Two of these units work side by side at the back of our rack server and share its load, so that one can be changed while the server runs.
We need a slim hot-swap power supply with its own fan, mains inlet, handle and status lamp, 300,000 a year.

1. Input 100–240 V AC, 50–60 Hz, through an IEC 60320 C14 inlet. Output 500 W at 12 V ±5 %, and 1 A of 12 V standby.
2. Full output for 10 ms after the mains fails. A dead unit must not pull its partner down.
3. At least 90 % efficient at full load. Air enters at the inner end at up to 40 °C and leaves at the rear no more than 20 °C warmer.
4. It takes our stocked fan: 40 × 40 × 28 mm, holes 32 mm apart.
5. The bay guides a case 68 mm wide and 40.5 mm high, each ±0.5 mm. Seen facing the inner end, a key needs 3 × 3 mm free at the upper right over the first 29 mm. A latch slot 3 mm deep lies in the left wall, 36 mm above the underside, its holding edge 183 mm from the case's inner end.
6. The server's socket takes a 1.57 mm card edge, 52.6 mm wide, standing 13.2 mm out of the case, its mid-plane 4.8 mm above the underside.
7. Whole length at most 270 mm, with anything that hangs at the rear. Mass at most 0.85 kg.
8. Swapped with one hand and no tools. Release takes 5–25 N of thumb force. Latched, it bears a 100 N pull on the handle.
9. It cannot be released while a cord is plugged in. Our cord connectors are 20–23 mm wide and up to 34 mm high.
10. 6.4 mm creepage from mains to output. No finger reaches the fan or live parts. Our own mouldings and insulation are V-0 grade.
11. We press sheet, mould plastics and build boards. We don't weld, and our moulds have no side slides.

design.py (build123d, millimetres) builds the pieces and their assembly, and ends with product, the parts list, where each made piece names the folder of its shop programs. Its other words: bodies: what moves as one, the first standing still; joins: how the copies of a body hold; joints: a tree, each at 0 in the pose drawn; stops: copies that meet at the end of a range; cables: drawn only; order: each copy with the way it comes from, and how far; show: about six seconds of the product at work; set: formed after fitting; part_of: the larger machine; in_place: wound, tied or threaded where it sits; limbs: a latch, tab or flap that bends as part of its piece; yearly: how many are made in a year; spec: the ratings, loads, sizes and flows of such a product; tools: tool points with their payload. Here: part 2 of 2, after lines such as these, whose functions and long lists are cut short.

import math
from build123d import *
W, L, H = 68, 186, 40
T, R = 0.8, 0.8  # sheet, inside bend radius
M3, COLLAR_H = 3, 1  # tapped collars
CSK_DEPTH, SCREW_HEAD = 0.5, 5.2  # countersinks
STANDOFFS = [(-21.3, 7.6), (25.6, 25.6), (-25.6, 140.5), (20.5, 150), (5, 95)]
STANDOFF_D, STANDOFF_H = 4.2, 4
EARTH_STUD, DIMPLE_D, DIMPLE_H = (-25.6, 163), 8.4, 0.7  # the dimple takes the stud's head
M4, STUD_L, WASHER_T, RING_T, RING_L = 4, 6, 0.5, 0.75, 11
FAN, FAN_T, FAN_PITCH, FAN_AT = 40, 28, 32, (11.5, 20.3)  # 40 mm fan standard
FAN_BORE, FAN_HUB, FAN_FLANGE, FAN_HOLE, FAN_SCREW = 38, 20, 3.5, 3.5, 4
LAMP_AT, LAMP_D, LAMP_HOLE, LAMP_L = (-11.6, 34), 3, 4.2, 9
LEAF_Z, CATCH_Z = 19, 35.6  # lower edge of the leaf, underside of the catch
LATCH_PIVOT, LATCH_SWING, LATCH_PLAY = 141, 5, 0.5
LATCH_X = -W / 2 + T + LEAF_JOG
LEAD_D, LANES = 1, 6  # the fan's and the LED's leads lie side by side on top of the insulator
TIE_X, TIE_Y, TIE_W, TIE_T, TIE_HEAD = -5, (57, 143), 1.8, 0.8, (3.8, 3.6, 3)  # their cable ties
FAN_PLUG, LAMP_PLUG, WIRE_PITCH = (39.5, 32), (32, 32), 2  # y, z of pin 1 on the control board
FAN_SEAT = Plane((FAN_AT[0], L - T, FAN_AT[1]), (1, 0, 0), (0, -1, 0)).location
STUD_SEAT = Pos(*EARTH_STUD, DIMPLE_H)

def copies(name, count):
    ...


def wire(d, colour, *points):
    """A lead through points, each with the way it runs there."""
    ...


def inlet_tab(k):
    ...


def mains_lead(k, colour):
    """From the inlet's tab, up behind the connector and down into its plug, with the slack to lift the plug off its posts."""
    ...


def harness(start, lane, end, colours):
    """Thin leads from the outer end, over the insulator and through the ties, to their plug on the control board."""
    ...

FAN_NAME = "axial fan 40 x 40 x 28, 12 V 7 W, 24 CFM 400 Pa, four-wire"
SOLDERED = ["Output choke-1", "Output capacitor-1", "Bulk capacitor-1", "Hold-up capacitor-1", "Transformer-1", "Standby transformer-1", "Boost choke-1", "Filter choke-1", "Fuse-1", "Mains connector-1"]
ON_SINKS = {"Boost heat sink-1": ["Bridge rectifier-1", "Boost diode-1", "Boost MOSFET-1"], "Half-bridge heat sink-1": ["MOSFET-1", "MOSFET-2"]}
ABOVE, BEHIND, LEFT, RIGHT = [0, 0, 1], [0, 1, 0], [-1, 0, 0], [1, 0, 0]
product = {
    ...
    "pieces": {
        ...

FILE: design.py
        "Solder pin": {"bought": "knurled solder pin 2 x 8, tinned", "material": "brass", "finish": "tin", "grams": 0.2},
        "Pin header": {"bought": "board-to-board connector, 18 angled pins in a PA strip, pitch 2", "material": "brass", "finish": "black plastic", "grams": 0.8},
        "Primary header": {"bought": "board-to-board connector, 12 angled pins in a PA strip of 15 places, pitch 1.27", "material": "brass", "finish": "black plastic", "grams": 0.4},

        "Fan frame": {"bought": FAN_NAME, "material": "pbt, glass-filled", "finish": "black plastic", "grams": 30},
        "Fan rotor": {"bought": FAN_NAME, "material": "pbt, glass-filled", "finish": "black plastic", "grams": 18},
        "Mains inlet": {"bought": "IEC appliance inlet C14, 10 A 250 V, side snaps for a 0.8 mm panel, with soldered and sleeved leads", "material": "pa6", "finish": "black plastic", "grams": 11},
        "Status LED": {"bought": "green LED 3 mm in a rear-mount snap-in holder, with double-insulated leads and a plug", "material": "pc", "finish": "green plastic", "grams": 0.3},
        "Cable tie": {"bought": "miniature cable tie 1.8 x 71, heat-stabilised PA66 V0", "material": "pa66", "finish": "white plastic", "grams": 0.1},
        "Cord strap": {"bought": "hook-and-loop cable strap 14 x 150", "material": "fabric", "finish": "black fabric", "grams": 2},
        "Fan screw": {"bought": "thread-forming fan screw 4 x 12, pan head, black", "material": "steel", "finish": "blackened steel", "grams": 1.4,
                      "threads": [{"male": True, "d": FAN_SCREW, "pitch": -1.4, "from": [0, 0, 0], "to": [0, 0, -12]}]},
        "Case screw": {"bought": "thin flat-head screw M3 x 3, cross recess, locking patch", "material": "steel", "finish": "zinc steel", "grams": 0.2,
                       "threads": [{"male": True, "d": M3, "pitch": 0.5, "from": [0, 0, -CSK_DEPTH], "to": [0, 0, -3]}]},
        "Rivet": {"bought": "countersunk solid rivet 2.5 x 3", "material": "steel", "finish": "zinc steel", "grams": 0.15, "set": True},
        "Device screw": {"bought": "ISO7045 M3x8"},  # with a locking patch, and thermal paste under each device
        "Board screw": {"bought": "ISO7045 M3x5"},  # with a locking patch
        "Standoff": {"bought": "thin-sheet self-clinching standoff M3 x 4, for sheet from 0.63", "material": "steel", "finish": "zinc steel", "grams": 0.3,
                     "threads": [{"male": False, "d": M3, "pitch": 0.5, "from": [0, 0, STANDOFF_H], "to": [0, 0, 0]}]},
        "Earth stud": {"bought": "thin-sheet self-clinching stud M4 x 6, for sheet from 0.5", "material": "steel", "finish": "zinc steel", "grams": 0.7,
                       "threads": [{"male": True, "d": M4, "pitch": 0.7, "from": [0, 0, 1.5], "to": [0, 0, STUD_L]}]},
        "Toothed washer": {"bought": "toothed lock washer DIN 6798 A 4.3", "material": "steel", "finish": "zinc steel", "grams": 0.1},
        "Earth terminal": {"bought": "bare crimp ring terminal M4, 0.5-1.5 mm2", "material": "copper, tinned", "finish": "tin", "grams": 0.6},
        "Earth nut": {"bought": "ISO4032 M4"},
    },
    "bodies": {"case": ["Base-1"], "rotor": ["Fan rotor-1"]},
    "joins": [
        *[[name, "Base-1", "press"] for name in copies("Standoff", len(STANDOFFS)) + ["Earth stud-1"]],  # clinched: the sheet flows into a groove under the head
        *[[name, "Main board-1", "solder"] for name in SOLDERED + sum(ON_SINKS.values(), []) + copies("Solder pin", 4) + ["Pin header-1", "Primary header-1"]],
        *[[name, list(ON_SINKS)[k // 2], "press"] for k, name in enumerate(copies("Solder pin", 4))],
        *[[name, "Latch spring-1", "stake"] for name in copies("Rivet", 2)],
        ["Pin header-1", "Control board-1", "solder"],
        ["Primary header-1", "Primary board-1", "solder"],
        ["Thumb tab-1", "Latch spring-1", "overmould"],
        ["Mains inlet-1", "Base-1", "snap"],
        *[[name, "Main board-1", "glue"] for name in ("Output choke-1", "Output capacitor-1", "Bulk capacitor-1", "Hold-up capacitor-1", "Boost choke-1", "Control board-1", "Primary board-1")],  # beads of silicone, not drawn
        *[[name, "Top insulator-1", "tie"] for name in copies("Cable tie", len(TIE_Y))],
        ["Status LED-1", "Base-1", "snap"],
        ["Label-1", "Cover-1", "glue"],
        ["Top insulator-1", "Liner-1", "rests"],  # the cover shuts its tabs in their notches
        ["Cord strap-1", "Handle-1", "tie"],  # wound on and held by its own hooks
    ],
    "joints": [{"name": "fan", "type": "hinge", "on": "case", "moves": "rotor", "at": list(FAN_SEAT.position), "axis": [0, -1, 0]}],  # anticlockwise from its inlet: it exhausts
    # The leaf bends all the way from its second rivet to the fold; here it turns about one line
    "limbs": [{"name": "latch", "of": "Latch spring-1", "box": [[-W, LATCH_PIVOT, 0], [0, 2 * L, H]], "at": [LATCH_X, LATCH_PIVOT, CATCH_Z],
               "axis": [0, 0, -1], "range": [0, LATCH_SWING], "with": ["Thumb tab-1"]}],
    "stops": [{"joint": "latch", "at": LATCH_SWING, "between": ["latch", "Base-1"]}],
    "cables": [  # without the fan's and the LED's plugs and the shrink sleeves on the inlet's tabs
        *[mains_lead(k, colour) for k, colour in enumerate(("brown", "blue"))],
        wire(2.4, "green", (inlet_tab(2), (0, -1, 0)), ((-10.5, EARTH_STUD[1] - 2, 10), (0, 0.3, -1)), ((STUD_SEAT * Pos(RING_L, 0, T + WASHER_T + 1.65)).position, LEFT)),
        *harness((TIE_X + LEAD_D, L - T - FAN_T, 38.6), 2, FAN_PLUG, ("black", "red", "yellow", "blue")),
        *harness((LAMP_AT[0] - LEAD_D / 2, L - LAMP_L, LAMP_AT[1]), 0, LAMP_PLUG, ("black", "red")),
    ],
    "order": [
        {"put": ["Base-1"]},
        {"put": copies("Standoff", len(STANDOFFS)) + ["Earth stud-1"], "from": [0, 0, -1], "travel": 10},
        {"put": ["Liner-1"], "from": ABOVE, "travel": 45},
        {"group": "boost stage", "steps": [
            {"put": ["Boost heat sink-1"]},
            {"put": ["Solder pin-1", "Solder pin-2"], "from": [0, 0, -1], "travel": 10},
            {"put": ON_SINKS["Boost heat sink-1"], "from": LEFT, "travel": 15},
            {"put": copies("Device screw", 5)[:3], "from": LEFT, "travel": 15}]},
        {"group": "half bridge", "steps": [
            {"put": ["Half-bridge heat sink-1"]},
            {"put": ["Solder pin-3", "Solder pin-4"], "from": [0, 0, -1], "travel": 10},
            {"put": ON_SINKS["Half-bridge heat sink-1"], "from": LEFT, "travel": 15},
            {"put": copies("Device screw", 5)[3:], "from": LEFT, "travel": 15}]},
        {"group": "control", "steps": [{"put": ["Control board-1"]}, {"put": ["Pin header-1"], "from": RIGHT, "travel": 10}]},
        {"group": "primary control", "steps": [{"put": ["Primary board-1"]}, {"put": ["Primary header-1"], "from": RIGHT, "travel": 10}]},
        {"group": "boards", "steps": [
            {"put": ["Main board-1"]},
            *[{"put": put, "from": ABOVE, "travel": 40} for put in (["@boost stage"], ["@half bridge"], ["@control"], ["@primary control"], SOLDERED)]]},
        {"put": ["@boards"], "from": ABOVE, "travel": 45},
        {"put": copies("Board screw", len(STANDOFFS)), "from": ABOVE, "travel": 45},
        *[{"put": [name], "from": ABOVE, "travel": 45} for name in ("Toothed washer-1", "Earth terminal-1", "Earth nut-1")],
        {"put": ["Mains inlet-1"], "from": BEHIND, "travel": 30},  # it comes with its leads, which go through the cut-out first
        {"put": ["Status LED-1"], "path": [[0, -6, 0], [0, 0, 15]]},
        {"put": ["Fan frame-1", "Fan rotor-1"], "from": ABOVE, "travel": 45},
        {"group": "roof", "steps": [{"put": ["Top insulator-1"]}, {"put": copies("Cable tie", len(TIE_Y)), "in_place": "tied"}]},  # round the fan's and the LED's leads
        {"put": ["@roof"], "from": ABOVE, "travel": 15},
        {"put": ["Handle-1"], "from": BEHIND, "travel": 20},
        {"put": copies("Fan screw", 4), "from": BEHIND, "travel": 45},
        {"group": "cover", "steps": [
            {"put": ["Cover-1"]},
            {"put": ["Latch spring-1", "Thumb tab-1"], "path": [[6, 0, 0], [0, 0, -45]]},
            {"put": copies("Rivet", 2), "from": LEFT, "travel": 10}]},
        {"put": ["@cover"], "from": ABOVE, "travel": 45},
        *[{"put": put, "from": way, "travel": 10} for put, way in ((["Case screw-1", "Label-1"], ABOVE), (["Case screw-2"], RIGHT), (copies("Case screw", 5)[2:], LEFT))],
        {"put": ["Cord strap-1"], "in_place": "wound"},
    ],
    "show": [{"light": True, "seconds": 0.5}, {"move": {"fan": 2160}, "seconds": 3, "steady": True}, {"light": False, "seconds": 0.5},
             {"move": {"latch": LATCH_SWING}, "seconds": 1}, {"move": {"latch": 0}, "seconds": 1}],
    "spec": {
        "size": [None, None, 40.5],
        "volts": 230, "watts": 500,  # 100 to 240 V in; 500 W is what it gives, and it takes up to 550
        "live": dict.fromkeys(ON_SINKS, 340),  # the sinks lie on the rectified mains
        "mates": [["Mains inlet-1", "C14"], ["Fan frame-1", "fan 40"], ["Base-1", "fan 40 seat"]],
        "swap": {"pull": BEHIND, "grip": "Handle-1", "release": "latch", "tools": False},
        "air": {"in": [0, -1, 0], "watts": 49, "rise": 15},
        "loads": [{"on": "Handle-1", "newtons": 100, "way": BEHIND}],
    },
}
